**Knob actuator for existing equipment**

**Who and why**
- Our buyer supplies automation to builders of studio racks and test benches. They need to turn the knobs of finished amplifiers and effects units by remote control.
- The product is a small servo in its own mounting housing. It takes the place of one knob and turns the potentiometer beneath.

**Must fit**
- Potentiometer with its own nut left on. All heights are from that nut's top face.
- Bush M7 x 0.75, standing 1 to 4.5 mm. Plain or flatted 6 mm shaft, ending 9 to 23 mm up.
- Control unit: 5 V, pulses of 0.5 to 2.5 ms every 20 ms, a three-way connector with 0.64 mm pins at 2.54 mm.

**Targets**
- Travel 270 degrees at 385 degrees a second, in 128 positions.
- Turns a stiff knob of 0.02 N m.
- Never puts more than 0.15 N m into the shaft, even against its end stop.
- At most 70 mm high, 46 x 20 mm in plan, and 45 g.
- At most 1 A peak.

**Handling**
- Goes on and comes off the equipment by hand, without drilling, glue or marks on the shaft.
- A hand pushes it on with up to 100 N and pulls it off with up to 70 N.
- A 30 N knock from any side at the outer end neither breaks nor unseats it.
- The drive can be replaced without cutting or soldering a wire.

**Environment**
- Indoors and dry, on front panels that reach 50 °C.

**Volume and maker**
- 400 a year, sold in sets of eight.
- We are a small electronics workshop. We have no mould tooling, and one person assembles.

**Design reasoning**

**What the knob and the hand ask for**

The knob needs only 0.02 N m. The hand and the end stop set the harder cases. A 30 N knock at the outer end of a 60 mm unit puts 30 x 0.06 = 1.8 N m into a potentiometer's bush, ninety times the working torque. At the other extreme, a drive that stalls above 0.15 N m can overload the shaft against its stop. So the structure is sized by handling, and such a drive needs a slipping element.

**A micro servo in line with the shaft**

A standard servo case is about 20 mm wide, which fills the 20 mm limit before it has walls. A micro servo is 22.8 x 12.2 mm and leaves room for them. I choose a metal-geared one with 270 degrees of travel. It stalls at 0.18 N m, and I take a third of that, 0.06 N m, as its lasting rating: three times the stiff knob.

Standing the servo beside the shaft, with a belt or gears, would save height. But the belt or gears would push the potentiometer's shaft sideways, or need another bearing. In line, the unit is 59.4 mm high, within 70, and the servo's and potentiometer's own bearings carry the coupler.

The servo's output lies 5.5 mm off the middle of its case. The box therefore reaches 15 mm from the axis on one side and 26 mm on the other.

**Holding on to a bush**

With no drilling or glue, the M7 bush is the only anchor. Screwing the whole unit onto it would sweep a circle of 2 x (√(25² + 7.75²) + 1) = 54 mm over its rounded corners and turn the shaft as well. So a U bracket goes on first, alone, and sweeps 34 mm. The body is then pushed onto it.

The bracket holds a bought steel nut, 10 mm across flats, with a shoulder and a collar. It is pressed in from the window side, so its shoulder clamps 1.8 mm of plastic against the potentiometer's nut. The collar brings the thread to 0.1 mm from the mounting face. A bush with only 1 mm free still gets 0.9 mm of thread.

**A joint that closes without tools**

Screws through the legs would need a driver from the side, where other knobs stand. Instead, two tongues on the box slide 12 mm into grooves in the bracket's legs. Plain tongues would let the legs splay under a side load. These widen from 7.5 to 12 mm as dovetails and tie both legs to the box. At full stall each carries only about 0.18 / 0.027 = 7 N.

A 0.4 mm ridge on each tongue meets 0.1 mm of clearance, springs its leg out by 0.3 mm and clicks into a notch. I estimate that the pair lets go at 10 N, rising to about 60 N if the grooves print 0.2 mm small.

**Grip that slips before the stop suffers**

A grub screw or clamp would pass all 0.18 N m to the end stop, and the screw would mark the shaft. I use one 5 x 2 mm O-ring in a groove of 9 mm diameter. The shaft stretches the ring, which thins its cord to about 1.93 mm in a 1.5 mm gap, a squeeze of 22%. I estimate a total press of 34 N. With friction of 0.5 to 0.85 it slips at 34 x 0.003 x 0.5 to 0.85 = 0.05 to 0.09 N m, and slides on with 17 to 29 N. After long standing it may need 0.13 N m to break away.

The shaft pushes the ring to its groove's far end, 8.7 mm above the mounting face, so the shortest shaft, at 9 mm, passes right through. The bore takes the longest, at 23 mm, with 0.9 mm left before the screw head. A 6.1 mm reamed bore keeps a flatted shaft centred; there the grip is about two thirds.

At the other end, the servo's own nylon horn, its arms clipped to 10 mm, sits in a milled pocket. An M2.5 x 6 button-head screw, reached down the bore, clamps coupler and horn to the spline with 3.7 mm of thread. The pocket's 0.05 mm play over 10 mm of arm is 0.3 degrees each way, against a step of 270 / 127 = 2.1 degrees.

**Printed housing, turned coupler**

At 400 a year and without moulds, box, lid and bracket are filament prints. PLA softens too near a 50 °C panel, so they are PETG.

- The box prints on its rim. Stubs and tongues rise freely, and the support under floor and ledges comes out through the open side.
- The lid prints outer face down on a textured plate, which gives its grain.
- The bracket prints solid, base down. Pocket and grooves stand upright without support, and the base bends along its layers, where PETG is strongest.

The coupler is turned from acetal rod, because the bore and ring groove must be round and concentric. The groove lies 1.2 mm inside the mouth, within reach of a short tool.

**Where the bracket works hardest**

The base is 17.5 x 4.4 mm. At the edge of the nut's pocket, which takes 5.7 mm of the width over the upper 2.6 mm, a section modulus of about 40 mm³ is left. A 100 N push on the lid's middle, 5.5 mm off the axis, puts 100 x 18.5 / 26 = 71 N on the nearer leg, 8 mm from the nut's edge: 71 x 8 / 40 = 14 MPa. The 30 N knock along the box puts half of 1.8 N m on each side of the nut: 890 / 40 = 22 MPa. A push at the lid's overhanging edge is the worst: 100 x 39 / 26 x 8 / 40 = 30 MPa, against some 35 MPa that the print bears along its layers. That margin is thin, and a base flush with the nut, 3.8 mm thick, would see 40 MPa.

**The lead and its plug**

The servo's flat lead leaves at its output end, turns in the tab's channel and passes a slot in the lid. It crosses no moving joint. The slot is 8.4 x 3 mm because the plug is 8.0 x 2.65 mm, so a servo changes with its plug on.

**Assembly and service**

1. Lower the servo into the box and drive two tab screws from the open side.
2. Thread the plug through the slot, fit the lid and drive its two screws.
3. Command mid travel and push on the clipped horn with its arms toward the legs.
4. Fit the ring in the coupler, set the coupler on the horn and drive the screw down the bore.
5. Press the nut into the bracket and push the bracket onto the tongues. Pull it off with a spring scale; a bracket that holds beyond 25 N is printed again. Mark bracket and box as a pair and push them together.

To change a servo, take off the bracket, coupler, lid and tab screws. The clipped horn, 10.8 mm over its corners, passes the 12 mm hole in the floor.

The user pulls the bracket off, screws it onto the bush, wipes the shaft dry, turns shaft and servo to their counter-clockwise ends and pushes the body home.

**Check against the brief**

- Potentiometer fit: met at both ends of the bush and shaft ranges.
- Control unit: met. The servo takes these pulses and its plug fits the pins.
- Travel: met, 270 degrees. Speed: 385 degrees a second, limited by the control unit; to be tested under load.
- 128 positions: the play at the horn is under a third of a step; the ring's creep and the servo's accuracy are to be tested.
- 0.02 N m: met on a dry shaft with a new ring by calculation, at least 0.05 N m round and about 0.03 N m flatted. A greased shaft may hold only 0.01 N m and misses, so it must be wiped. The grip falls as the ring sets at 50 °C; what remains on a flatted shaft has to be worked out, and the groove resized if it is too little.
- 0.15 N m limit: 0.13 N m estimated at worst; to be tested.
- Size: met, 59.4 mm high without the lead and 41 x 17.5 mm in plan. The lead, drawn looping 21 mm above the lid, must turn off within the 10.6 mm left.
- Mass: met, 39 g estimated.
- Current: met, 0.7 A stalled.
- No tools, drilling, glue or marks on the equipment: met.
- Push of 100 N: the base sees 14 MPa when pushed at the lid's middle and 30 MPa at the overhanging edge, against 35 when cool; that it holds at 50 °C isn't shown. And a push at that edge lifts the far leg with 100 x 13 / 26 = 50 N, more than its ridge holds, which misses. So the hand must push near the axis until the catches below hold that leg down. The longest bush leaves 4.9 - 4.5 = 0.4 mm of air under the coupler, and the base's sag is to be tested. The lid's thin middle under a fingertip is to be tested.
- Pull within 70 N: 27 to 39 N estimated as drawn, and 0.13 / 0.003 + 10 = 53 N after long standing. Grooves 0.2 mm small could take it to 90 N or more, so each bracket must let go of its box at 25 N or less on the spring scale: 0.13 / 0.003 + 25 = 68 N at worst, by estimate. That is too close to count as met: the ring's hold after standing must be measured, and the 25 N lowered to suit.
- Knock, breakage: about 22 MPa in the base, and by estimate 30 MPa in the grooves' back walls when struck across the thickness, against 35; to be tested, with the potentiometer's bush.
- Knock, staying seated: missed. From about 10 N along the box the seam starts to open, and the body is pushed home again. A stiffer snap would make removal too hard. So a catch on each leg, freed by finger and thumb before the pull, must replace the ridges; its hold and its room, within 46 x 20 mm and the bracket's 34 mm circle, have to be worked out.
- Drive replaced without cutting a wire: met.
- 400 a year, one assembler: no moulds needed; the hours of printing and assembly have to be worked out.
- 50 °C: PETG keeps its shape; its strength there and the servo are to be tested, and the base and groove walls thickened if it can't bear their 30 MPa.

Some further limits remain. The bracket needs a free 34 mm circle and stops where its thread locks; resetting the nut aims it only in 60 degree steps. The buyer must be asked whether the panels allow that circle, wider than the 20 mm plan, and that aim. That thread alone takes the reaction; how tight it must be, and stay as the PETG under the nut creeps, has to be worked out. The shaft has no index, so the zero is set at each fitting. The servo goes limp without pulses, and the unit has no current trip. That last one can't stand: a jammed servo would heat its closed box with 5 x 0.7 = 3.5 W and could burn a hand. An electronic fuse in a short plug-in lead must cut this current and stay off; its limit, and a delay that lets the motor start, have to be worked out.

**Not yet fit to be jammed, knocked or pushed askew**

The model that follows has neither the catches nor the electronic fuse. Both hold up its release: the catches because the knock and a push at the overhanging edge fail without them, the fuse because of the burn.

design.py (build123d, millimetres) builds the pieces and their assembly, and ends with product, the parts list, where each made piece names the folder of its shop programs. Its other words: bodies: what moves as one, the first standing still; joins: how the copies of a body hold; joints: a tree, each at 0 in the pose drawn; cables: drawn only; order: each copy with the way it comes from, and how far; show: about six seconds of the product at work; stands: false if it is held, hung or bolted down; mounted: what a wall, door or bench holds; yearly: how many are made in a year; spec: the ratings, loads, sizes and flows of such a product; drives: what moves each axis; tools: tool points with their payload.

FILE: design.py
"""Knob servo: a micro servo in a printed box that takes the place of a potentiometer's knob and turns it through 270 degrees.

In the housing's pieces Z lies on the knob axis, Y runs along the box toward its overhang, and X across the thickness.
"""

import math

from build123d import *


# Housing
THICK = 17.5
BOX_LENGTH = 41
FRAME_WIDTH = 30
AXIS_HEIGHT = FRAME_WIDTH / 2
BOX_MIDDLE = BOX_LENGTH / 2 - AXIS_HEIGHT
EDGE_R = 1
EDGE_BREAK = 0.2
LEAD_IN = 0.4
LAYER = 0.2
PUSH_PLAY = 0.15  # on each side of a printed push fit

# Lid
LID_THICK = 3
SLOT_WIDTH, SLOT_HEIGHT, SLOT_AT = 8.4, 3, -7.4
LID_SCREW_PITCH = 36.4
SINK_D, WELL_D = 3.9, 3.2
LUG_HEIGHT, LUG_WIDTH, RECESS_DEPTH = 1.4, 1.4, 1.6

# Box
BOX_DEPTH = 23
STUB_LENGTH = 4
STUB_ROOT_R = 1
LEG_THICK = 4
WINDOW_WIDTH = FRAME_WIDTH - 2 * LEG_THICK
TONGUE_WIDTH, TONGUE_LENGTH, TONGUE_PROUD, TONGUE_TIP_R = 7.5, 12, 1, 1.5
TONGUE_SUNK, TONGUE_PLAY, TONGUE_ROOT = 2.7, 0.1, 0.4
DOVETAIL_WIDTH, DOVETAIL_NECK, DOVETAIL_ANGLE, DOVETAIL_NOSE = 12, 0.6, 25, 1
LEG_GIVE = 0.2  # further room behind the groove's lips, which lets the leg spring out over the ridge
NECK_PLAY, MOUTH_LENGTH, MOUTH_RELIEF = 0.2, 2.4, 0.2  # a side load bears on the dovetail's head, clear of the groove's mouth
DETENT_AT, DETENT_HEIGHT, DETENT_LAND, DETENT_RAMP, DETENT_WIDTH = 2, 0.4, 0.4, 30, 3
FLOOR_THICK = 1.2
SERVO_PLAY, SERVO_END_PLAY = 0.2, 0.4
PILOT_D, PILOT_MOUTH_D, LID_PILOT_DEPTH = 1.6, 2.1, 7.4

# Bracket
BRACKET_HEIGHT = 29.4
BASE_THICK = 4.4  # stands 0.6 above the nut, for a push at the lid's overhanging edge
OUTER_CORNER, OUTER_BLEND = 3, 4
INNER_CORNER, INNER_BLEND = 2.4, 3
GROOVE_LENGTH = 14
NUT_FLOOR = 1.8  # clamped between the nut's shoulder and the potentiometer's own nut
NUT_GRIP, NUT_COLLAR_PLAY, NUT_LEAD_IN = 0.1, 0.2, 0.3  # tight across the flats, and free round the collar

# Shouldered potentiometer nut M7 x 0.75. Its collar takes the thread to 0.1 from the mounting face, so that 1 mm of free bush is enough
NUT_D, NUT_PITCH, NUT_FLATS, NUT_THICK = 7, 0.75, 10, 2
NUT_COLLAR_D, NUT_COLLAR_LENGTH = 8.2, 1.7

# Micro servo in the standard 9 g case, 22.8 x 12.2 x 30
SERVO_LENGTH, SERVO_WIDTH, SERVO_HEIGHT, SERVO_R = 22.8, 12.2, 22.7, 0.6
SERVO_SEAMS = (4.2, 15)
CASE_SCREW_D, CASE_SCREW_INSET = 2.2, 1.6
TAB_SPAN, TAB_THICK, TAB_SEAT = 32.2, 2.5, 18.4
TAB_PITCH, TAB_HOLE_D, TAB_SLIT = 27.8, 2.2, 1.1
BOSS_D, BOSS_TOP, BOSS_BREAK = 11.6, 27, 0.3
IDLER_BOSS_D, IDLER_AT = 5.6, 6.2
JOURNAL_D, JOURNAL_LENGTH, JOURNAL_PLAY = 6, 4, 0.04
SPLINE_TEETH, SPLINE_D, SPLINE_ROOT_D, SPLINE_LENGTH = 20, 4.8, 4.3, 3
HORN_THREAD_DEPTH = 5
OUTLET_WIDTH, OUTLET_HEIGHT, OUTLET_DEPTH, OUTLET_AT = 3.8, 3.6, 1.5, 4.6

# The servo's own double-arm horn, its arms clipped short
HORN_D, HORN_SOCKET, HORN_WEB, SPLINE_PLAY = 7, 2.8, 0.8, 0.02
HORN_SPAN, ARM_WIDTH, ARM_THICK = 10, 4, 1.5

# Horn screw ISO 7380 M2.5 x 6
HORN_SCREW_D, HORN_SCREW_PITCH, HORN_SCREW_LENGTH, HORN_SCREW_HOLE_D = 2.5, 0.45, 6, 2.7
HORN_SCREW_HEAD_D, HORN_SCREW_HEAD_HEIGHT, HORN_SCREW_KEY, HORN_SCREW_SOCKET = 4.7, 1.4, 1.5, 0.9

# Coupler, for a dry potentiometer shaft of 6 mm, round or flatted, that stands 9 to 23 beyond the mounting face.
# The potentiometer keeps its own nut, and its bush stands 1 to 4.5 beyond that.
COUPLER_D, COUPLER_LENGTH, COUPLER_BREAK = 15, 24, 0.3
COUPLER_GAP = 4.5  # from the box's floor
SHAFT_BORE_D, SHAFT_LEAD_IN = 6.1, 0.4  # the reamed bore keeps a flatted shaft centred against the ring
HEAD_SEAT_D, HEAD_SEAT_DEPTH, COUPLER_WEB = 5.9, 1, 1.5
POCKET_PLAY, POCKET_R = 0.05, 1.1

# The shaft squeezes one O-ring of 70 Shore A by 22%. It slips at 0.05 to 0.09 N m, half of the servo's stall at most
# (on a flatted shaft at two thirds of that), and slides on and off with 17 to 29 N
RING_BORE, RING_CORD = 5, 2
RING_GROOVE_D, RING_GROOVE_WIDTH, RING_LIP = RING_BORE + 2 * RING_CORD, 2.6, 1.2
RING_GROOVE_AT = COUPLER_LENGTH - RING_LIP - RING_GROOVE_WIDTH / 2

# Thread-forming screws for plastics
SCREW_D, SCREW_PITCH, SCREW_POINT, SCREW_HOLE_D = 2, 0.8, 0.8, 2.2
LID_SCREW_HEAD_D, LID_SCREW_SUNK = 3, 1
LID_SCREW_LENGTH = 8
TAB_SCREW_LENGTH, TAB_SCREW_HEAD_D, TAB_SCREW_HEAD_HEIGHT = 8, 3.6, 1.6

# Three-way servo plug (JR), for 0.64 mm square pins at 2.54 mm
WAYS, WAY_PITCH = 3, 2.54
PLUG_LENGTH, PLUG_WIDTH, PLUG_THICK, PLUG_KEY = 14.3, 7.7, 2.5, 0.6
COLLAR_LENGTH, COLLAR_STEP = 4.2, 0.15
PLUG_MIDDLE = COLLAR_STEP + PLUG_THICK / 2
CAVITY, PLUG_NOSE, PIN_HOLE = 1.7, 0.8, 1
LATCH_WINDOW_AT, LATCH_AT, LATCH_ROOT, LATCH_SLIT = 3.7, 5.6, 8.7, 0.25
CONTACT_SIDE, CONTACT_LENGTH, CONTACT_STRIP, CRIMP_LENGTH = 1.6, 12.2, 0.2, 3.6
PLUG_AT, PLUG_HEADING = (-56.8, -2.4, 0), -18

# Flat lead of three cores: points on its middle core, each with the way across from brown to yellow
CORE_D = 1.1
LEAD_LOOP = [
    ((0, 0, 8), (1, -0.2, -0.1)), ((-0.5, -6.5, 12), (1, -0.2, -0.2)), ((0, -12.5, 17.5), (1, -0.1, -0.2)),
    ((0.5, -18, 26), (1, 0, -0.1)), ((1.5, -21, 37), (1, 0, -0.1)), ((3, -20, 47.5), (1, 0.1, -0.1)),
    ((4, -15.5, 56.5), (1, 0.1, -0.1)), ((3.5, -9, 64), (1, 0.1, 0)), ((2.5, -1, 69), (0.9, 0.2, -0.2)),
    ((1, 8, 70.5), (0.8, 0.2, -0.5)), ((-2.5, 15.5, 69), (0.7, 0, -0.7)), ((-5, 21.5, 66), (0.7, 0, -0.7)),
    ((-10, 28, 60), (0.8, 0, -0.6)), ((-15.5, 33.5, 52.5), (0.8, 0, -0.6)), ((-22.5, 38, 42), (0.9, 0, -0.5)),
    ((-29.5, 40, 30), (0.9, 0, -0.5)), ((-35.5, 38, 19.5), (0.8, 0, -0.6)), ((-42, 33, 11.5), (0.8, -0.1, -0.6)),
    ((-47, 27, 7), (0.8, -0.3, -0.5)), ((-50, 19.5, 4.5), (0.9, -0.3, -0.2)),
]

# Stations along the knob axis, from the lid's outer face
SERVO_AT = LID_THICK - RECESS_DEPTH + SERVO_END_PLAY
BOX_END = LID_THICK + BOX_DEPTH
SEAM_AT = BOX_END + STUB_LENGTH
MOUNT_AT = SEAM_AT + BRACKET_HEIGHT
HORN_AT = SERVO_AT + BOSS_TOP + SPLINE_LENGTH - HORN_SOCKET
COUPLER_AT = BOX_END + COUPLER_GAP

LEDGE = SERVO_AT + TAB_SEAT - LID_THICK
POCKET_DEPTH = HORN_AT + HORN_SOCKET + HORN_WEB - COUPLER_AT
POCKET_D, POCKET_WIDTH, POCKET_LENGTH = HORN_D + POCKET_PLAY, ARM_WIDTH + POCKET_PLAY, HORN_SPAN + 2 * POCKET_R
BORE_DEPTH = COUPLER_LENGTH - POCKET_DEPTH - COUPLER_WEB

TRAVEL, SPEED = 270, 385  # degrees, and degrees a second
KNOB_TORQUE, STALL_TORQUE = 0.02, 0.18  # N m: a stiff potentiometer, and the servo at 4.8 V
PUSH, PULL, KNOCK = 100, 70, 30  # N: a hand that pushes the body home, pulls it off, or strikes the lid from the side

LID_SCREWS = [(0, BOX_MIDDLE + side * LID_SCREW_PITCH / 2) for side in (-1, 1)]
TAB_SCREWS = [(0, BOX_MIDDLE + side * TAB_PITCH / 2) for side in (-1, 1)]
WAY_PLACES = [(k - (WAYS - 1) / 2) * WAY_PITCH for k in range(WAYS)]
TONGUE_INNER = WINDOW_WIDTH / 2 - TONGUE_PROUD
TONGUE_OUTER = WINDOW_WIDTH / 2 + TONGUE_SUNK
ON_BASE = (Align.CENTER, Align.CENTER, Align.MIN)
ALONG_Y = (Align.CENTER, Align.MIN, Align.CENTER)


def spline_outline(play=0.0):
    """Corners of the 20-tooth micro servo spline, with a tooth on +X."""
    step, radii = 180 / SPLINE_TEETH, ((SPLINE_D + play) / 2, (SPLINE_ROOT_D + play) / 2)
    corners = [(radii[k % 2], math.radians((k + side / 6) * step)) for k in range(2 * SPLINE_TEETH) for side in (-1, 1)]
    return [(r * math.cos(a), r * math.sin(a)) for r, a in corners]


def dovetail_outline(grow, relief, give):
    """Section of a tongue's dovetail in the XY plane, from its neck outward; grow moves every face out, relief only its sides, and give sets its flanks back."""
    slope = math.radians(DOVETAIL_ANGLE)
    neck, head = TONGUE_WIDTH / 2 + grow, DOVETAIL_WIDTH / 2 + grow + relief
    start = WINDOW_WIDTH / 2 + DOVETAIL_NECK + give - grow / math.cos(slope) + grow * math.tan(slope)
    half = [(neck, start), (head, start + (head - neck) * math.tan(slope)), (head, TONGUE_OUTER + grow)]
    return half + [(-x, y) for x, y in reversed(half)]


def dovetails(*stations, give=0.0):
    """Both dovetails, through stations of (z, grow, relief)."""
    with BuildPart(mode=Mode.PRIVATE) as pair:
        for z, grow, relief in stations:
            with BuildSketch(Plane.XY.offset(z)):
                Polygon(*dovetail_outline(grow, relief, give), align=None)
        loft(ruled=True)
        mirror(about=Plane.XZ)
    return pair.part


def detent_outline(at, land):
    """Section of the ridge on a tongue, or of its notch, in the YZ plane."""
    foot = land / 2 + DETENT_HEIGHT / math.tan(math.radians(DETENT_RAMP))
    crest = TONGUE_OUTER + DETENT_HEIGHT
    return [(TONGUE_OUTER, at - foot), (crest, at - land / 2), (crest, at + land / 2), (TONGUE_OUTER, at + foot)]


def cross_recess(top, span, depth):
    """A cross recess, sunk from z = top."""
    with BuildPart(mode=Mode.PRIVATE) as recess:
        with Locations((0, 0, top - depth)):
            Box(span, span / 4, depth, align=ON_BASE)
            Box(span / 4, span, depth, align=ON_BASE)
            Cone(span / 5, span / 2, depth, align=ON_BASE, mode=Mode.INTERSECT)
    return recess.part


def make_lid():
    with BuildPart() as lid:
        with BuildSketch():
            with Locations((0, BOX_MIDDLE)):
                RectangleRounded(THICK, BOX_LENGTH, EDGE_R)
        extrude(amount=LID_THICK)
        chamfer(lid.edges().filter_by(Plane.XY), EDGE_BREAK)

        # Lugs locate the lid in the two tab channels
        span = SERVO_WIDTH + 2 * (SERVO_PLAY - PUSH_PLAY)
        length = (TAB_SPAN - SERVO_LENGTH) / 2 - 2 * PUSH_PLAY
        reach = (TAB_SPAN + SERVO_LENGTH) / 4 + SERVO_PLAY
        with BuildSketch(Plane.XY.offset(LID_THICK)):
            with Locations((0, BOX_MIDDLE + reach)):
                RectangleRounded(span, length, LEAD_IN + EDGE_BREAK)
            with Locations((0, BOX_MIDDLE - reach)):
                with GridLocations(span - LUG_WIDTH, 0, 2, 1):
                    RectangleRounded(LUG_WIDTH, length, LEAD_IN + EDGE_BREAK)
        extrude(amount=LUG_HEIGHT)
        chamfer(lid.edges().group_by(Axis.Z)[-1], LEAD_IN)

        # A recess takes the servo's bottom case
        with BuildSketch(Plane.XY.offset(LID_THICK)):
            with Locations((0, BOX_MIDDLE)):
                RectangleRounded(SERVO_WIDTH + 2 * SERVO_PLAY, SERVO_LENGTH + 2 * SERVO_PLAY, SERVO_R)
        extrude(amount=-RECESS_DEPTH, mode=Mode.SUBTRACT)

        # The slot passes the plug, and its outer edge is broken for the lead
        with BuildSketch():
            with Locations((0, SLOT_AT)):
                RectangleRounded(SLOT_WIDTH, SLOT_HEIGHT, EDGE_BREAK)
        extrude(amount=LID_THICK, mode=Mode.SUBTRACT)
        chamfer(lid.faces().sort_by(Axis.Z)[0].inner_wires()[0].edges(), EDGE_BREAK)

        # The screws' heads lie in wells with bevelled mouths
        well = LID_SCREW_SUNK - (WELL_D - LID_SCREW_HEAD_D) / 2
        with Locations(*[Pos(*place) * Rot(180, 0, 0) for place in LID_SCREWS]):
            CounterSinkHole(WELL_D / 2, SINK_D / 2, depth=well, counter_sink_angle=90)
            with Locations((0, 0, -well)):
                CounterSinkHole(SCREW_HOLE_D / 2, WELL_D / 2, depth=LID_THICK, counter_sink_angle=90)
    return lid.part


def make_box():
    seam, tip = BOX_DEPTH + STUB_LENGTH, BOX_DEPTH + STUB_LENGTH + TONGUE_LENGTH
    outer, inner, far = FRAME_WIDTH / 2, WINDOW_WIDTH / 2, BOX_LENGTH - AXIS_HEIGHT
    with BuildPart() as box:
        # The leg stubs are flush with the sides, and blended into the floor
        with BuildSketch(Plane.YZ) as side:
            Polygon((-outer, 0), (far, 0), (far, BOX_DEPTH), (outer, BOX_DEPTH), (outer, seam), (inner, seam), (inner, BOX_DEPTH),
                    (-inner, BOX_DEPTH), (-inner, seam), (-outer, seam), align=None)
            fillet(side.vertices().group_by(Axis.Y)[1].sort_by(Axis.X)[:-1], STUB_ROOT_R)
        extrude(amount=THICK / 2, both=True)
        corner = box.edges().filter_by(Axis.X).group_by(Axis.Y)[-1].sort_by(Axis.Z)[-1]
        fillet([corner, *box.edges().filter_by(Plane.YZ).filter_by_position(Axis.Z, 0, seam, inclusive=(False, False))], EDGE_R)
        chamfer(box.edges().group_by(Axis.Z)[0] + box.edges().group_by(Axis.Z)[-1], EDGE_BREAK)

        # Tongues carry the reaction torque into the bracket
        with BuildPart() as tongues:
            with BuildSketch(Plane.XY.offset(BOX_DEPTH)):
                with GridLocations(0, TONGUE_INNER + TONGUE_OUTER, 1, 2):
                    Rectangle(TONGUE_WIDTH, TONGUE_OUTER - TONGUE_INNER)
            extrude(amount=STUB_LENGTH + TONGUE_LENGTH)
            fillet(tongues.edges().filter_by(Axis.Y).group_by(Axis.Z)[-1], TONGUE_TIP_R)
            chamfer([e for e in tongues.edges().filter_by(Plane.XZ) if e.center().Z > seam], LEAD_IN)

        # Inside the legs each tongue widens to a dovetail, which ties both legs to the box; its root is flared and its nose tapered
        add(dovetails((seam, TONGUE_ROOT, 0), (seam + TONGUE_ROOT, 0, 0), (tip - DOVETAIL_NOSE, 0, 0), (tip, -EDGE_BREAK, 0), give=LEG_GIVE))

        # A ridge on each dovetail springs its leg outward and clicks in; the pair lets go at 10 N, or up to 60 N where the grooves print tight
        with BuildSketch(Plane.YZ):
            Polygon(*detent_outline(seam + DETENT_AT, DETENT_LAND), align=None)
            mirror(about=Plane.YZ)
        extrude(amount=DETENT_WIDTH / 2, both=True)

        # Servo pocket: channels for the tabs end in two ledges
        for length, depth in ((TAB_SPAN, LEDGE), (SERVO_LENGTH, BOX_DEPTH - FLOOR_THICK)):
            with BuildSketch():
                with Locations((0, BOX_MIDDLE)):
                    RectangleRounded(SERVO_WIDTH + 2 * SERVO_PLAY, length + 2 * SERVO_PLAY, SERVO_R)
            extrude(amount=depth, mode=Mode.SUBTRACT)
        chamfer(box.faces().sort_by(Axis.Z)[0].inner_wires()[0].edges(), LEAD_IN)
        with BuildSketch(Plane.XY.offset(LEDGE)):
            with Locations((0, BOX_MIDDLE)):
                Rectangle(SERVO_WIDTH, SERVO_LENGTH + 2 * (SERVO_PLAY + LEAD_IN))
        extrude(amount=LEAD_IN, taper=45, mode=Mode.SUBTRACT)

        # The gear boss centres the servo in the floor
        with BuildSketch(Plane.XY.offset(BOX_DEPTH)):
            Circle(BOSS_D / 2 + SERVO_PLAY)
            with Locations((0, IDLER_AT / 2)):
                SlotCenterToCenter(IDLER_AT, IDLER_BOSS_D + 2 * SERVO_PLAY, rotation=90)
        extrude(amount=-FLOOR_THICK, mode=Mode.SUBTRACT)

        # Pilot holes for the thread-forming screws
        for places, face, depth in ((LID_SCREWS, 0, LID_PILOT_DEPTH), (TAB_SCREWS, LEDGE, BOX_DEPTH - LEDGE)):
            with Locations(*[Pos(*place, face) for place in places]):
                Cylinder(PILOT_D / 2, depth, align=ON_BASE, mode=Mode.SUBTRACT)
                Cone(PILOT_MOUTH_D / 2, PILOT_D / 2, LEAD_IN, align=ON_BASE, mode=Mode.SUBTRACT)
    return box.part


def make_bracket():
    outer, inner = FRAME_WIDTH / 2, WINDOW_WIDTH / 2
    with BuildPart() as bracket:
        with BuildSketch(Plane.YZ):
            Polygon((0, 0), (outer - OUTER_CORNER, 0), (outer, OUTER_CORNER), (outer, BRACKET_HEIGHT), (inner, BRACKET_HEIGHT),
                    (inner, BASE_THICK + INNER_CORNER), (inner - INNER_CORNER, BASE_THICK), (0, BASE_THICK), align=None)
            mirror(about=Plane.YZ)
        extrude(amount=THICK / 2, both=True)
        fillet(bracket.edges().filter_by(Axis.X).filter_by_position(Axis.Z, BASE_THICK, BASE_THICK + INNER_CORNER), INNER_BLEND)
        fillet(bracket.edges().filter_by(Axis.X).group_by(Axis.Z)[1], OUTER_BLEND)
        fillet(bracket.edges().filter_by(Axis.X).group_by(Axis.Z)[0], 2 * EDGE_R)
        fillet([e for e in bracket.edges().filter_by(Plane.YZ) if e.center().Z < BRACKET_HEIGHT - EDGE_R], EDGE_R)

        # Grooves for the box's tongues, undercut for their dovetails, with mouths that are flared and relieved at the sides
        bottom, flare = BRACKET_HEIGHT - GROOVE_LENGTH, BRACKET_HEIGHT - TONGUE_ROOT
        with Locations((0, 0, bottom)):
            Box(TONGUE_WIDTH + 2 * NECK_PLAY, 2 * TONGUE_OUTER, GROOVE_LENGTH, align=ON_BASE, mode=Mode.SUBTRACT)
        with BuildSketch(Plane.XY.offset(flare)):
            Rectangle(TONGUE_WIDTH + 2 * NECK_PLAY, 2 * (inner + DOVETAIL_NECK))
        extrude(amount=TONGUE_ROOT, taper=-45, mode=Mode.SUBTRACT)
        add(dovetails((bottom, TONGUE_PLAY, 0), (BRACKET_HEIGHT - MOUTH_LENGTH, TONGUE_PLAY, 0), (flare, TONGUE_PLAY, MOUTH_RELIEF),
                      (BRACKET_HEIGHT, TONGUE_PLAY + TONGUE_ROOT, MOUTH_RELIEF)), mode=Mode.SUBTRACT)

        # Notches for the tongues' ridges
        with BuildSketch(Plane.YZ):
            Polygon(*detent_outline(BRACKET_HEIGHT - DETENT_AT - DETENT_LAND / 2, 2 * DETENT_LAND), align=None)
            mirror(about=Plane.YZ)
        extrude(amount=DETENT_WIDTH / 2 + LEAD_IN, both=True, mode=Mode.SUBTRACT)

        # The M7 nut is pressed in from the window, keyed by its flats, and its shoulder holds the floor under it down
        with BuildSketch(Plane.XY.offset(NUT_FLOOR)):
            RegularPolygon((NUT_FLATS - NUT_GRIP) / 2, 6, major_radius=False)
        extrude(amount=BASE_THICK - NUT_FLOOR, mode=Mode.SUBTRACT)
        chamfer(bracket.edges(Select.LAST).filter_by(Plane.XY).group_by(Axis.Z)[-1], NUT_LEAD_IN)
        Cylinder((NUT_COLLAR_D + NUT_COLLAR_PLAY) / 2, NUT_FLOOR, align=ON_BASE, mode=Mode.SUBTRACT)
    return bracket.part


def make_coupler():
    with BuildPart() as coupler:
        Cylinder(COUPLER_D / 2, COUPLER_LENGTH, align=ON_BASE)
        chamfer(coupler.edges().filter_by(GeomType.CIRCLE), COUPLER_BREAK)

        # Shaft bore with the grip ring's groove; the horn screw is reached down it
        with Locations((0, 0, COUPLER_LENGTH)):
            CounterSinkHole(SHAFT_BORE_D / 2, SHAFT_BORE_D / 2 + SHAFT_LEAD_IN, depth=BORE_DEPTH - HEAD_SEAT_DEPTH, counter_sink_angle=90)
            CounterBoreHole(HORN_SCREW_HOLE_D / 2, HEAD_SEAT_D / 2, BORE_DEPTH)
        with Locations((0, 0, RING_GROOVE_AT)):
            Cylinder(RING_GROOVE_D / 2, RING_GROOVE_WIDTH, mode=Mode.SUBTRACT)

        # The horn's boss centres the coupler in this pocket, and its arms key it
        with BuildSketch():
            Circle(POCKET_D / 2)
            RectangleRounded(POCKET_LENGTH, POCKET_WIDTH, POCKET_R)
        extrude(amount=POCKET_DEPTH, mode=Mode.SUBTRACT)
        chamfer(coupler.faces().sort_by(Axis.Z)[0].inner_wires()[0].edges(), COUPLER_BREAK)
    return coupler.part


def make_horn():
    height = HORN_SOCKET + HORN_WEB
    with BuildPart() as horn:
        Cylinder(HORN_D / 2, height, align=ON_BASE)
        with Locations((0, 0, height - ARM_THICK)):
            Box(HORN_SPAN, ARM_WIDTH, ARM_THICK, align=ON_BASE)
        with BuildSketch():
            Polygon(*spline_outline(SPLINE_PLAY), align=None)
        extrude(amount=HORN_SOCKET, mode=Mode.SUBTRACT)
        with Locations(Rot(180, 0, 0)):
            CounterSinkHole(HORN_SCREW_HOLE_D / 2, SPLINE_D / 2 + EDGE_BREAK, counter_sink_angle=90)
    return horn.part


def make_servo_case():
    with BuildPart() as case:
        # Bottom, middle and top case
        for low, high in zip((0, *SERVO_SEAMS), (*SERVO_SEAMS, SERVO_HEIGHT)):
            with BuildPart() as shell:
                with BuildSketch(Plane.XY.offset(low)):
                    with Locations((0, BOX_MIDDLE)):
                        RectangleRounded(SERVO_WIDTH, SERVO_LENGTH, SERVO_R)
                extrude(amount=high - low)
                chamfer(shell.edges().filter_by(Plane.XY), EDGE_BREAK)

        with BuildSketch(Plane.XY.offset(TAB_SEAT)):
            with Locations((0, BOX_MIDDLE)):
                RectangleRounded(SERVO_WIDTH, TAB_SPAN, SERVO_R)
            with Locations(*TAB_SCREWS):
                Circle(TAB_HOLE_D / 2, mode=Mode.SUBTRACT)
            with Locations(*[(0, BOX_MIDDLE + side * TAB_SPAN / 2) for side in (-1, 1)]):
                Rectangle(TAB_SLIT, TAB_SPAN - TAB_PITCH, mode=Mode.SUBTRACT)
        extrude(amount=-TAB_THICK)

        # Gear boss with the output's bush
        with BuildSketch(Plane.XY.offset(SERVO_HEIGHT)):
            Circle(BOSS_D / 2)
            with Locations((0, IDLER_AT / 2)):
                SlotCenterToCenter(IDLER_AT, IDLER_BOSS_D, rotation=90)
        extrude(amount=BOSS_TOP - SERVO_HEIGHT)
        chamfer(case.edges().group_by(Axis.Z)[-1], BOSS_BREAK)
        with Locations((0, 0, BOSS_TOP)):
            Hole(JOURNAL_D / 2, JOURNAL_LENGTH)

        # Recesses of the four case screws, and the lead's outlet
        with BuildSketch():
            with Locations((0, BOX_MIDDLE)):
                with GridLocations(SERVO_WIDTH - 2 * CASE_SCREW_INSET, SERVO_LENGTH - 2 * CASE_SCREW_INSET, 2, 2):
                    Circle(CASE_SCREW_D / 2)
        extrude(amount=LEAD_IN, mode=Mode.SUBTRACT)
        with Locations((0, BOX_MIDDLE - SERVO_LENGTH / 2, OUTLET_AT)):
            Box(OUTLET_WIDTH, 2 * OUTLET_DEPTH, OUTLET_HEIGHT, mode=Mode.SUBTRACT)
    return case.part


def make_servo_output():
    with BuildPart() as output:
        Cylinder((JOURNAL_D - JOURNAL_PLAY) / 2, JOURNAL_LENGTH, align=ON_BASE)
        with BuildSketch(Plane.XY.offset(JOURNAL_LENGTH)):
            Polygon(*spline_outline(), align=None)
        extrude(amount=SPLINE_LENGTH)
        with Locations((0, 0, JOURNAL_LENGTH + SPLINE_LENGTH)):
            Hole(HORN_SCREW_D / 2, HORN_THREAD_DEPTH)
    return output.part


def make_nut():
    with BuildPart() as nut:
        Cylinder(NUT_FLATS / 2 / math.cos(math.radians(30)), NUT_THICK, align=ON_BASE)
        chamfer(nut.edges().filter_by(GeomType.CIRCLE), LEAD_IN)
        with BuildSketch():
            RegularPolygon(NUT_FLATS / 2, 6, major_radius=False)
        extrude(amount=NUT_THICK, mode=Mode.INTERSECT)
        with BuildSketch():
            Circle(NUT_COLLAR_D / 2)
        extrude(amount=-NUT_COLLAR_LENGTH)
        chamfer(nut.edges().group_by(Axis.Z)[0], EDGE_BREAK)
        Hole(NUT_D / 2)
    return nut.part


def make_lid_screw():
    r, head = SCREW_D / 2, LID_SCREW_HEAD_D / 2
    with BuildPart() as screw:
        with BuildSketch(Plane.XZ):
            Polygon((0, 0), (0, -LID_SCREW_LENGTH), (r / 2, -LID_SCREW_LENGTH), (r, SCREW_POINT - LID_SCREW_LENGTH), (r, r - head), (head, 0), align=None)
        revolve()
        add(cross_recess(0, SCREW_D, r), mode=Mode.SUBTRACT)
    return screw.part


def make_tab_screw():
    r = SCREW_D / 2
    with BuildPart() as screw:
        Cylinder(TAB_SCREW_HEAD_D / 2, TAB_SCREW_HEAD_HEIGHT, align=ON_BASE)
        fillet(screw.edges().sort_by(Axis.Z)[-1], TAB_SCREW_HEAD_HEIGHT / 2)
        with BuildSketch(Plane.XZ):
            Polygon((0, 0), (0, -TAB_SCREW_LENGTH), (r / 2, -TAB_SCREW_LENGTH), (r, SCREW_POINT - TAB_SCREW_LENGTH), (r, 0), align=None)
        revolve()
        add(cross_recess(TAB_SCREW_HEAD_HEIGHT, SCREW_D, r), mode=Mode.SUBTRACT)
    return screw.part


def make_horn_screw():
    r, head = HORN_SCREW_D / 2, HORN_SCREW_HEAD_D / 2
    with BuildPart() as screw:
        Cylinder(head, HORN_SCREW_HEAD_HEIGHT, align=ON_BASE)
        fillet(screw.edges().sort_by(Axis.Z)[-1], HORN_SCREW_HEAD_HEIGHT - EDGE_BREAK)
        Cylinder(r, HORN_SCREW_LENGTH, align=(Align.CENTER, Align.CENTER, Align.MAX))
        chamfer(screw.edges().sort_by(Axis.Z)[0], HORN_SCREW_PITCH * 2 / 3)
        with BuildSketch(Plane.XY.offset(HORN_SCREW_HEAD_HEIGHT)):
            RegularPolygon(HORN_SCREW_KEY / 2, 6, major_radius=False)
        extrude(amount=-HORN_SCREW_SOCKET, mode=Mode.SUBTRACT)
    return screw.part


def make_grip_ring():
    with BuildPart() as ring:
        Torus((RING_BORE + RING_CORD) / 2, RING_CORD / 2)
    return ring.part


def make_plug_shell():
    top, roof = PLUG_MIDDLE + PLUG_THICK / 2, (PLUG_THICK - CAVITY) / 2
    with BuildPart() as shell:
        # Two bevelled corners key the plug
        with Locations((0, 0, PLUG_MIDDLE)):
            Box(PLUG_WIDTH, PLUG_LENGTH, PLUG_THICK, align=ALONG_Y)
        chamfer(shell.edges().filter_by(Axis.Y).group_by(Axis.Z)[0], PLUG_KEY)
        with Locations((0, PLUG_LENGTH - COLLAR_LENGTH, top / 2)):
            Box(PLUG_WIDTH + 2 * COLLAR_STEP, COLLAR_LENGTH, top, align=ALONG_Y)

        with Locations(*[(x, 0, PLUG_MIDDLE) for x in WAY_PLACES]):
            Box(PIN_HOLE, PLUG_NOSE, PIN_HOLE, align=ALONG_Y, mode=Mode.SUBTRACT)
            with Locations((0, PLUG_NOSE)):
                Box(CAVITY, PLUG_LENGTH, CAVITY, align=ALONG_Y, mode=Mode.SUBTRACT)

        # A window and two slits free each contact's latch
        with BuildSketch(Plane.XY.offset(top)):
            with Locations(*[(x, LATCH_WINDOW_AT) for x in WAY_PLACES]):
                Rectangle(CAVITY, LATCH_ROOT - LATCH_WINDOW_AT, align=(Align.CENTER, Align.MIN))
            with Locations(*[(x, LATCH_AT) for x in WAY_PLACES]):
                Rectangle(CAVITY - 2 * LATCH_SLIT, LATCH_ROOT - LATCH_AT, align=(Align.CENTER, Align.MIN), mode=Mode.SUBTRACT)
        extrude(amount=-roof, mode=Mode.SUBTRACT)
        with Locations(*[(x, LATCH_AT, top - roof) for x in WAY_PLACES]):
            Box(CAVITY - 2 * LATCH_SLIT, PLUG_NOSE, 2 * roof, align=ALONG_Y)
        with Locations(*[(side * WAY_PITCH / 2, LATCH_WINDOW_AT, top) for side in (-1, 1)]):
            Box(WAY_PITCH - CAVITY, LATCH_ROOT - LATCH_WINDOW_AT, roof, align=ALONG_Y, mode=Mode.SUBTRACT)
    return shell.part


def make_plug_contact():
    socket, inside = LATCH_AT - PLUG_NOSE, CONTACT_SIDE - 2 * CONTACT_STRIP
    with BuildPart() as contact:
        Box(CONTACT_SIDE, CONTACT_LENGTH, CONTACT_SIDE, align=ALONG_Y)
        Box(inside, CONTACT_LENGTH - CRIMP_LENGTH / 2, inside, align=ALONG_Y, mode=Mode.SUBTRACT)
        with Locations((0, socket, CONTACT_SIDE / 2)):
            Box(CONTACT_SIDE, CONTACT_LENGTH - CRIMP_LENGTH - socket, CONTACT_SIDE, align=ALONG_Y, mode=Mode.SUBTRACT)
        with Locations((0, CONTACT_LENGTH, 0)):
            Cylinder(inside / 2, 2 * CRIMP_LENGTH, rotation=(90, 0, 0), mode=Mode.SUBTRACT)
    return contact.part


def on_axis(at):
    """A place on the knob axis, with Z toward the potentiometer."""
    return Plane(origin=(0, at, AXIS_HEIGHT), x_dir=(-1, 0, 0), z_dir=(0, 1, 0)).location


REVERSED = Rot(0, 180, 0)
CLOCKED = Rot(0, 0, 90)  # at mid travel the horn's arms point at the legs
PLUG_PLACE = Pos(*PLUG_AT) * Rot(0, 0, PLUG_HEADING)


def core_way(k):
    """The points and directions of core k, from the servo's outlet through the lid's slot to its contact."""
    side = (k - (WAYS - 1) / 2) * CORE_D
    servo_end = AXIS_HEIGHT + BOX_MIDDLE - SERVO_LENGTH / 2
    points = [Vector(side, SERVO_AT + OUTLET_AT + CORE_D, servo_end + OUTLET_DEPTH), Vector(side, LID_THICK, AXIS_HEIGHT + SLOT_AT)]
    points += [Vector(middle) + Vector(across).normalized() * side for middle, across in LEAD_LOOP]
    points += [(PLUG_PLACE * Pos(WAY_PLACES[k], y, PLUG_MIDDLE)).position for y in (PLUG_LENGTH, PLUG_NOSE + CONTACT_LENGTH - CRIMP_LENGTH)]
    ways = [(b - p).normalized() * (p - a).length + (p - a).normalized() * (b - p).length for a, p, b in zip(points, points[1:], points[2:])]
    ways = [Vector(0, -1, -1.5), *ways[:-1], *[points[-1] - points[-2]] * 2]
    return [["frame", list(p), list(way.normalized())] for p, way in zip(points, ways)]


if __name__ == "__main__":
    lid_screw, tab_screw, plug_contact = make_lid_screw(), make_tab_screw(), make_plug_contact()
    assembly = Compound(children=[
        on_axis(LID_THICK) * make_box(),  # Box-1
        on_axis(0) * make_lid(),  # Lid-1
        *[on_axis(LID_SCREW_SUNK) * Pos(*place) * REVERSED * lid_screw for place in LID_SCREWS],  # Lid screw
        on_axis(SERVO_AT) * make_servo_case(),  # Servo case-1
        *[on_axis(SERVO_AT + TAB_SEAT - TAB_THICK) * Pos(*place) * REVERSED * tab_screw for place in TAB_SCREWS],  # Tab screw
        on_axis(SERVO_AT + BOSS_TOP - JOURNAL_LENGTH) * make_servo_output(),  # Servo output-1
        on_axis(HORN_AT) * CLOCKED * make_horn(),  # Horn-1
        on_axis(COUPLER_AT) * CLOCKED * make_coupler(),  # Coupler-1
        on_axis(COUPLER_AT + POCKET_DEPTH + COUPLER_WEB) * make_horn_screw(),  # Horn screw-1
        on_axis(COUPLER_AT + RING_GROOVE_AT) * make_grip_ring(),  # Grip ring-1
        on_axis(MOUNT_AT) * REVERSED * make_bracket(),  # Bracket-1
        on_axis(MOUNT_AT - NUT_FLOOR) * REVERSED * make_nut(),  # Bush nut-1
        PLUG_PLACE * make_plug_shell(),  # Plug shell-1
        *[PLUG_PLACE * Pos(x, PLUG_NOSE, PLUG_MIDDLE) * plug_contact for x in WAY_PLACES],  # Plug contact
    ])

SERVO = "micro servo 23 x 12, metal gears, 270 degrees, 4.8 to 6 V, 0.7 A, 0.18 N m, with driver board and position potentiometer"
PLUG = "servo plug JR, 3 ways at 2.54 mm, for the 5 V DC supply and the signal, 3 A"
FROM_LID, FROM_PANEL = [0, -1, 0], [0, 1, 0]

product = {
    "name": "Knob servo: one-axis actuator for a potentiometer",
    "yearly": 400,
    "pieces": {
        "Box": {"folder": "box", "material": "PETG", "finish": "#2b2d32 plastic"},
        "Lid": {"folder": "lid", "material": "PETG", "finish": "#2b2d32 plastic"},
        "Bracket": {"folder": "bracket", "material": "PETG", "finish": "#2b2d32 plastic"},
        "Coupler": {"folder": "coupler", "material": "acetal (POM)", "finish": "#24252a plastic"},
        # The case's grams include its motor, gears, sensor, board and lead
        "Servo case": {"bought": SERVO, "material": "PC", "finish": "#1c2fb0 plastic", "grams": 12.4},
        "Servo output": {"bought": SERVO, "material": "brass", "finish": "brass", "grams": 1,
                         "threads": [{"male": False, "d": HORN_SCREW_D, "pitch": HORN_SCREW_PITCH, "from": [0, 0, JOURNAL_LENGTH + SPLINE_LENGTH],
                                      "to": [0, 0, JOURNAL_LENGTH + SPLINE_LENGTH - HORN_THREAD_DEPTH]}]},
        # The horn comes in the servo's bag, and is drawn as clipped
        "Horn": {"bought": "double-arm horn for a 20-tooth 4.8 mm spline", "material": "PA6", "finish": "#24252a plastic", "grams": 0.1},
        "Horn screw": {"bought": "ISO7380 M2.5x6"},
        "Bush nut": {"bought": "shouldered potentiometer nut M7x0.75, 10 across flats", "material": "steel", "finish": "zinc steel", "grams": 0.9,
                     "threads": [{"male": False, "d": NUT_D, "pitch": NUT_PITCH, "from": [0, 0, -NUT_COLLAR_LENGTH], "to": [0, 0, NUT_THICK]}]},
        "Lid screw": {"bought": "countersunk thread-forming screw for plastics 2x8, small head", "material": "steel", "finish": "blackened steel", "grams": 0.2,
                      "threads": [{"male": True, "d": SCREW_D, "pitch": -SCREW_PITCH, "from": [0, 0, -SCREW_D / 2], "to": [0, 0, -LID_SCREW_LENGTH]}]},
        "Tab screw": {"bought": "pan-head thread-forming screw for plastics 2x8", "material": "steel", "finish": "blackened steel", "grams": 0.3,
                      "threads": [{"male": True, "d": SCREW_D, "pitch": -SCREW_PITCH, "from": [0, 0, 0], "to": [0, 0, -TAB_SCREW_LENGTH]}]},
        "Grip ring": {"bought": "ORING 5x2", "material": "rubber NBR"},
        # Plug and contacts come crimped on the servo's lead, and aren't bought apart
        "Plug shell": {"bought": PLUG, "material": "PA6", "finish": "#2b2d32 plastic", "grams": 0.2},
        "Plug contact": {"bought": PLUG, "material": "brass", "finish": "tin", "grams": 0.08},
    },
    "bodies": {
        "frame": ["Box-1"],
        "output": ["Servo output-1", "Horn-1", "Coupler-1", "Horn screw-1", "Grip ring-1"],
    },
    # The press fit only keeps the nut in the loose bracket. Pushed out and turned by a flat, the nut aims the unit in steps of 60 degrees.
    # The snap is a ramped detent; from about 10 N sideways at the lid (more on a tight print) it lets the seam open, and the body is pushed home again.
    # The bracket pulls off along the axis for fitting; it is listed with the frame, with which it stands at work
    "joins": [["Bush nut-1", "Bracket-1", "press"], ["Bracket-1", "Box-1", "snap"]],
    # The body is pushed on with the knob at its counter-clockwise stop and the servo at step 0 of 128, which sets the zero. Here 0 is mid travel
    "joints": [{"name": "knob", "type": "hinge", "on": "frame", "moves": "output", "at": [0, SERVO_AT + BOSS_TOP, AXIS_HEIGHT], "axis": [0, 1, 0], "range": [-TRAVEL / 2, TRAVEL / 2]}],
    # The servo's stall torque is that of its class, and a third of it is taken as its lasting rating. The controller limits the speed.
    "drives": [{"joint": "knob", "by": ["Servo case-1", "Servo output-1"], "rated": 0.06, "peak": STALL_TORQUE, "speed": SPEED, "brake": False}],
    "tools": [{"on": "Coupler-1", "at": [0, COUPLER_AT + COUPLER_LENGTH, AXIS_HEIGHT], "payload_kg": 0.005}],
    "stands": False,
    "mounted": ["Bush nut-1"],  # at work it is screwed onto the potentiometer's bush, and locks against the nut that is there
    # Supply: one rail of 5 V from the control box, 0.25 A moving and 0.7 A stalled, on 28 AWG cores and 3 A contacts.
    # The three cores are one flat lead, soldered to the servo's board and gripped by its case
    # Brown: ground, contact 1. Red: +5 V, contact 2. Yellow: pulses of 0.5 to 2.5 ms every 20 ms, contact 3.
    # Motor: H-bridge on the servo's own board. Encoder: the servo's 5 kilohm potentiometer, read by the same board.
    # There is no brake, fan or stop button; the servo goes limp when the control box stops its pulses or the plug is pulled.
    "cables": [{"d": CORE_D, "finish": f"{colour} plastic", "through": core_way(k)} for k, colour in enumerate(("#70403c", "#e8342f", "#f5a623"))],
    "order": [
        {"put": ["Box-1"]},
        {"put": ["Servo case-1", "Servo output-1"], "from": FROM_LID, "travel": 35},
        {"put": ["Tab screw-1", "Tab screw-2"], "from": FROM_LID, "travel": 25},
        # The plug arrives on the servo's lead and is threaded through the slot before the lid goes on
        {"put": ["Plug shell-1", "Plug contact-1", "Plug contact-2", "Plug contact-3"], "from": [0, 0, 1], "travel": 10},
        {"put": ["Lid-1"], "from": FROM_LID, "travel": 10},
        {"put": ["Lid screw-1", "Lid screw-2"], "from": FROM_LID, "travel": 12},
        {"put": ["Horn-1"], "from": FROM_PANEL, "travel": 15},
        {"group": "coupler", "steps": [
            {"put": ["Coupler-1"]},
            {"put": ["Grip ring-1"], "from": FROM_PANEL, "travel": 10},  # pinched oval to pass the mouth
        ]},
        {"put": ["@coupler"], "from": FROM_PANEL, "travel": 20},
        {"put": ["Horn screw-1"], "from": FROM_PANEL, "travel": 30},
        {"group": "bracket", "steps": [
            {"put": ["Bracket-1"]},
            {"put": ["Bush nut-1"], "from": FROM_LID, "travel": 30},
        ]},
        {"put": ["@bracket"], "from": FROM_PANEL, "travel": 30},
    ],
    "show": [
        {"move": {"knob": -TRAVEL / 2}, "seconds": 0.8},
        {"move": {"knob": TRAVEL / 2}, "seconds": 2},
        {"move": {"knob": TRAVEL / 6}, "seconds": 0.7},
        {"move": {"knob": -TRAVEL / 6}, "seconds": 0.7},
        {"move": {"knob": TRAVEL / 3}, "seconds": 1},
        {"move": {"knob": 0}, "seconds": 0.8},
    ],
    "spec": {
        "grams": 39,
        "volts": 5,
        "watts": 3.5,
        "mates": [["Bush nut-1", "M7x0.75"]],
        "work": [{"drive": "knob", "by": "motor", "out": "knob", "travel": TRAVEL, "newtons": 1000 * KNOB_TORQUE, "rated": 1000 * STALL_TORQUE}],
        "loads": [
            {"joint": "knob", "newton_metres": STALL_TORQUE},
            {"on": "Lid-1", "newtons": PUSH, "way": FROM_PANEL, "at": [0, 0, AXIS_HEIGHT]},
            {"on": "Box-1", "newtons": PULL, "way": FROM_LID, "at": [0, BOX_END, AXIS_HEIGHT]},
            *[{"on": "Lid-1", "newtons": KNOCK, "way": way, "at": [0, 0, AXIS_HEIGHT]} for way in ([1, 0, 0], [0, 0, 1])],
        ],
    },
}
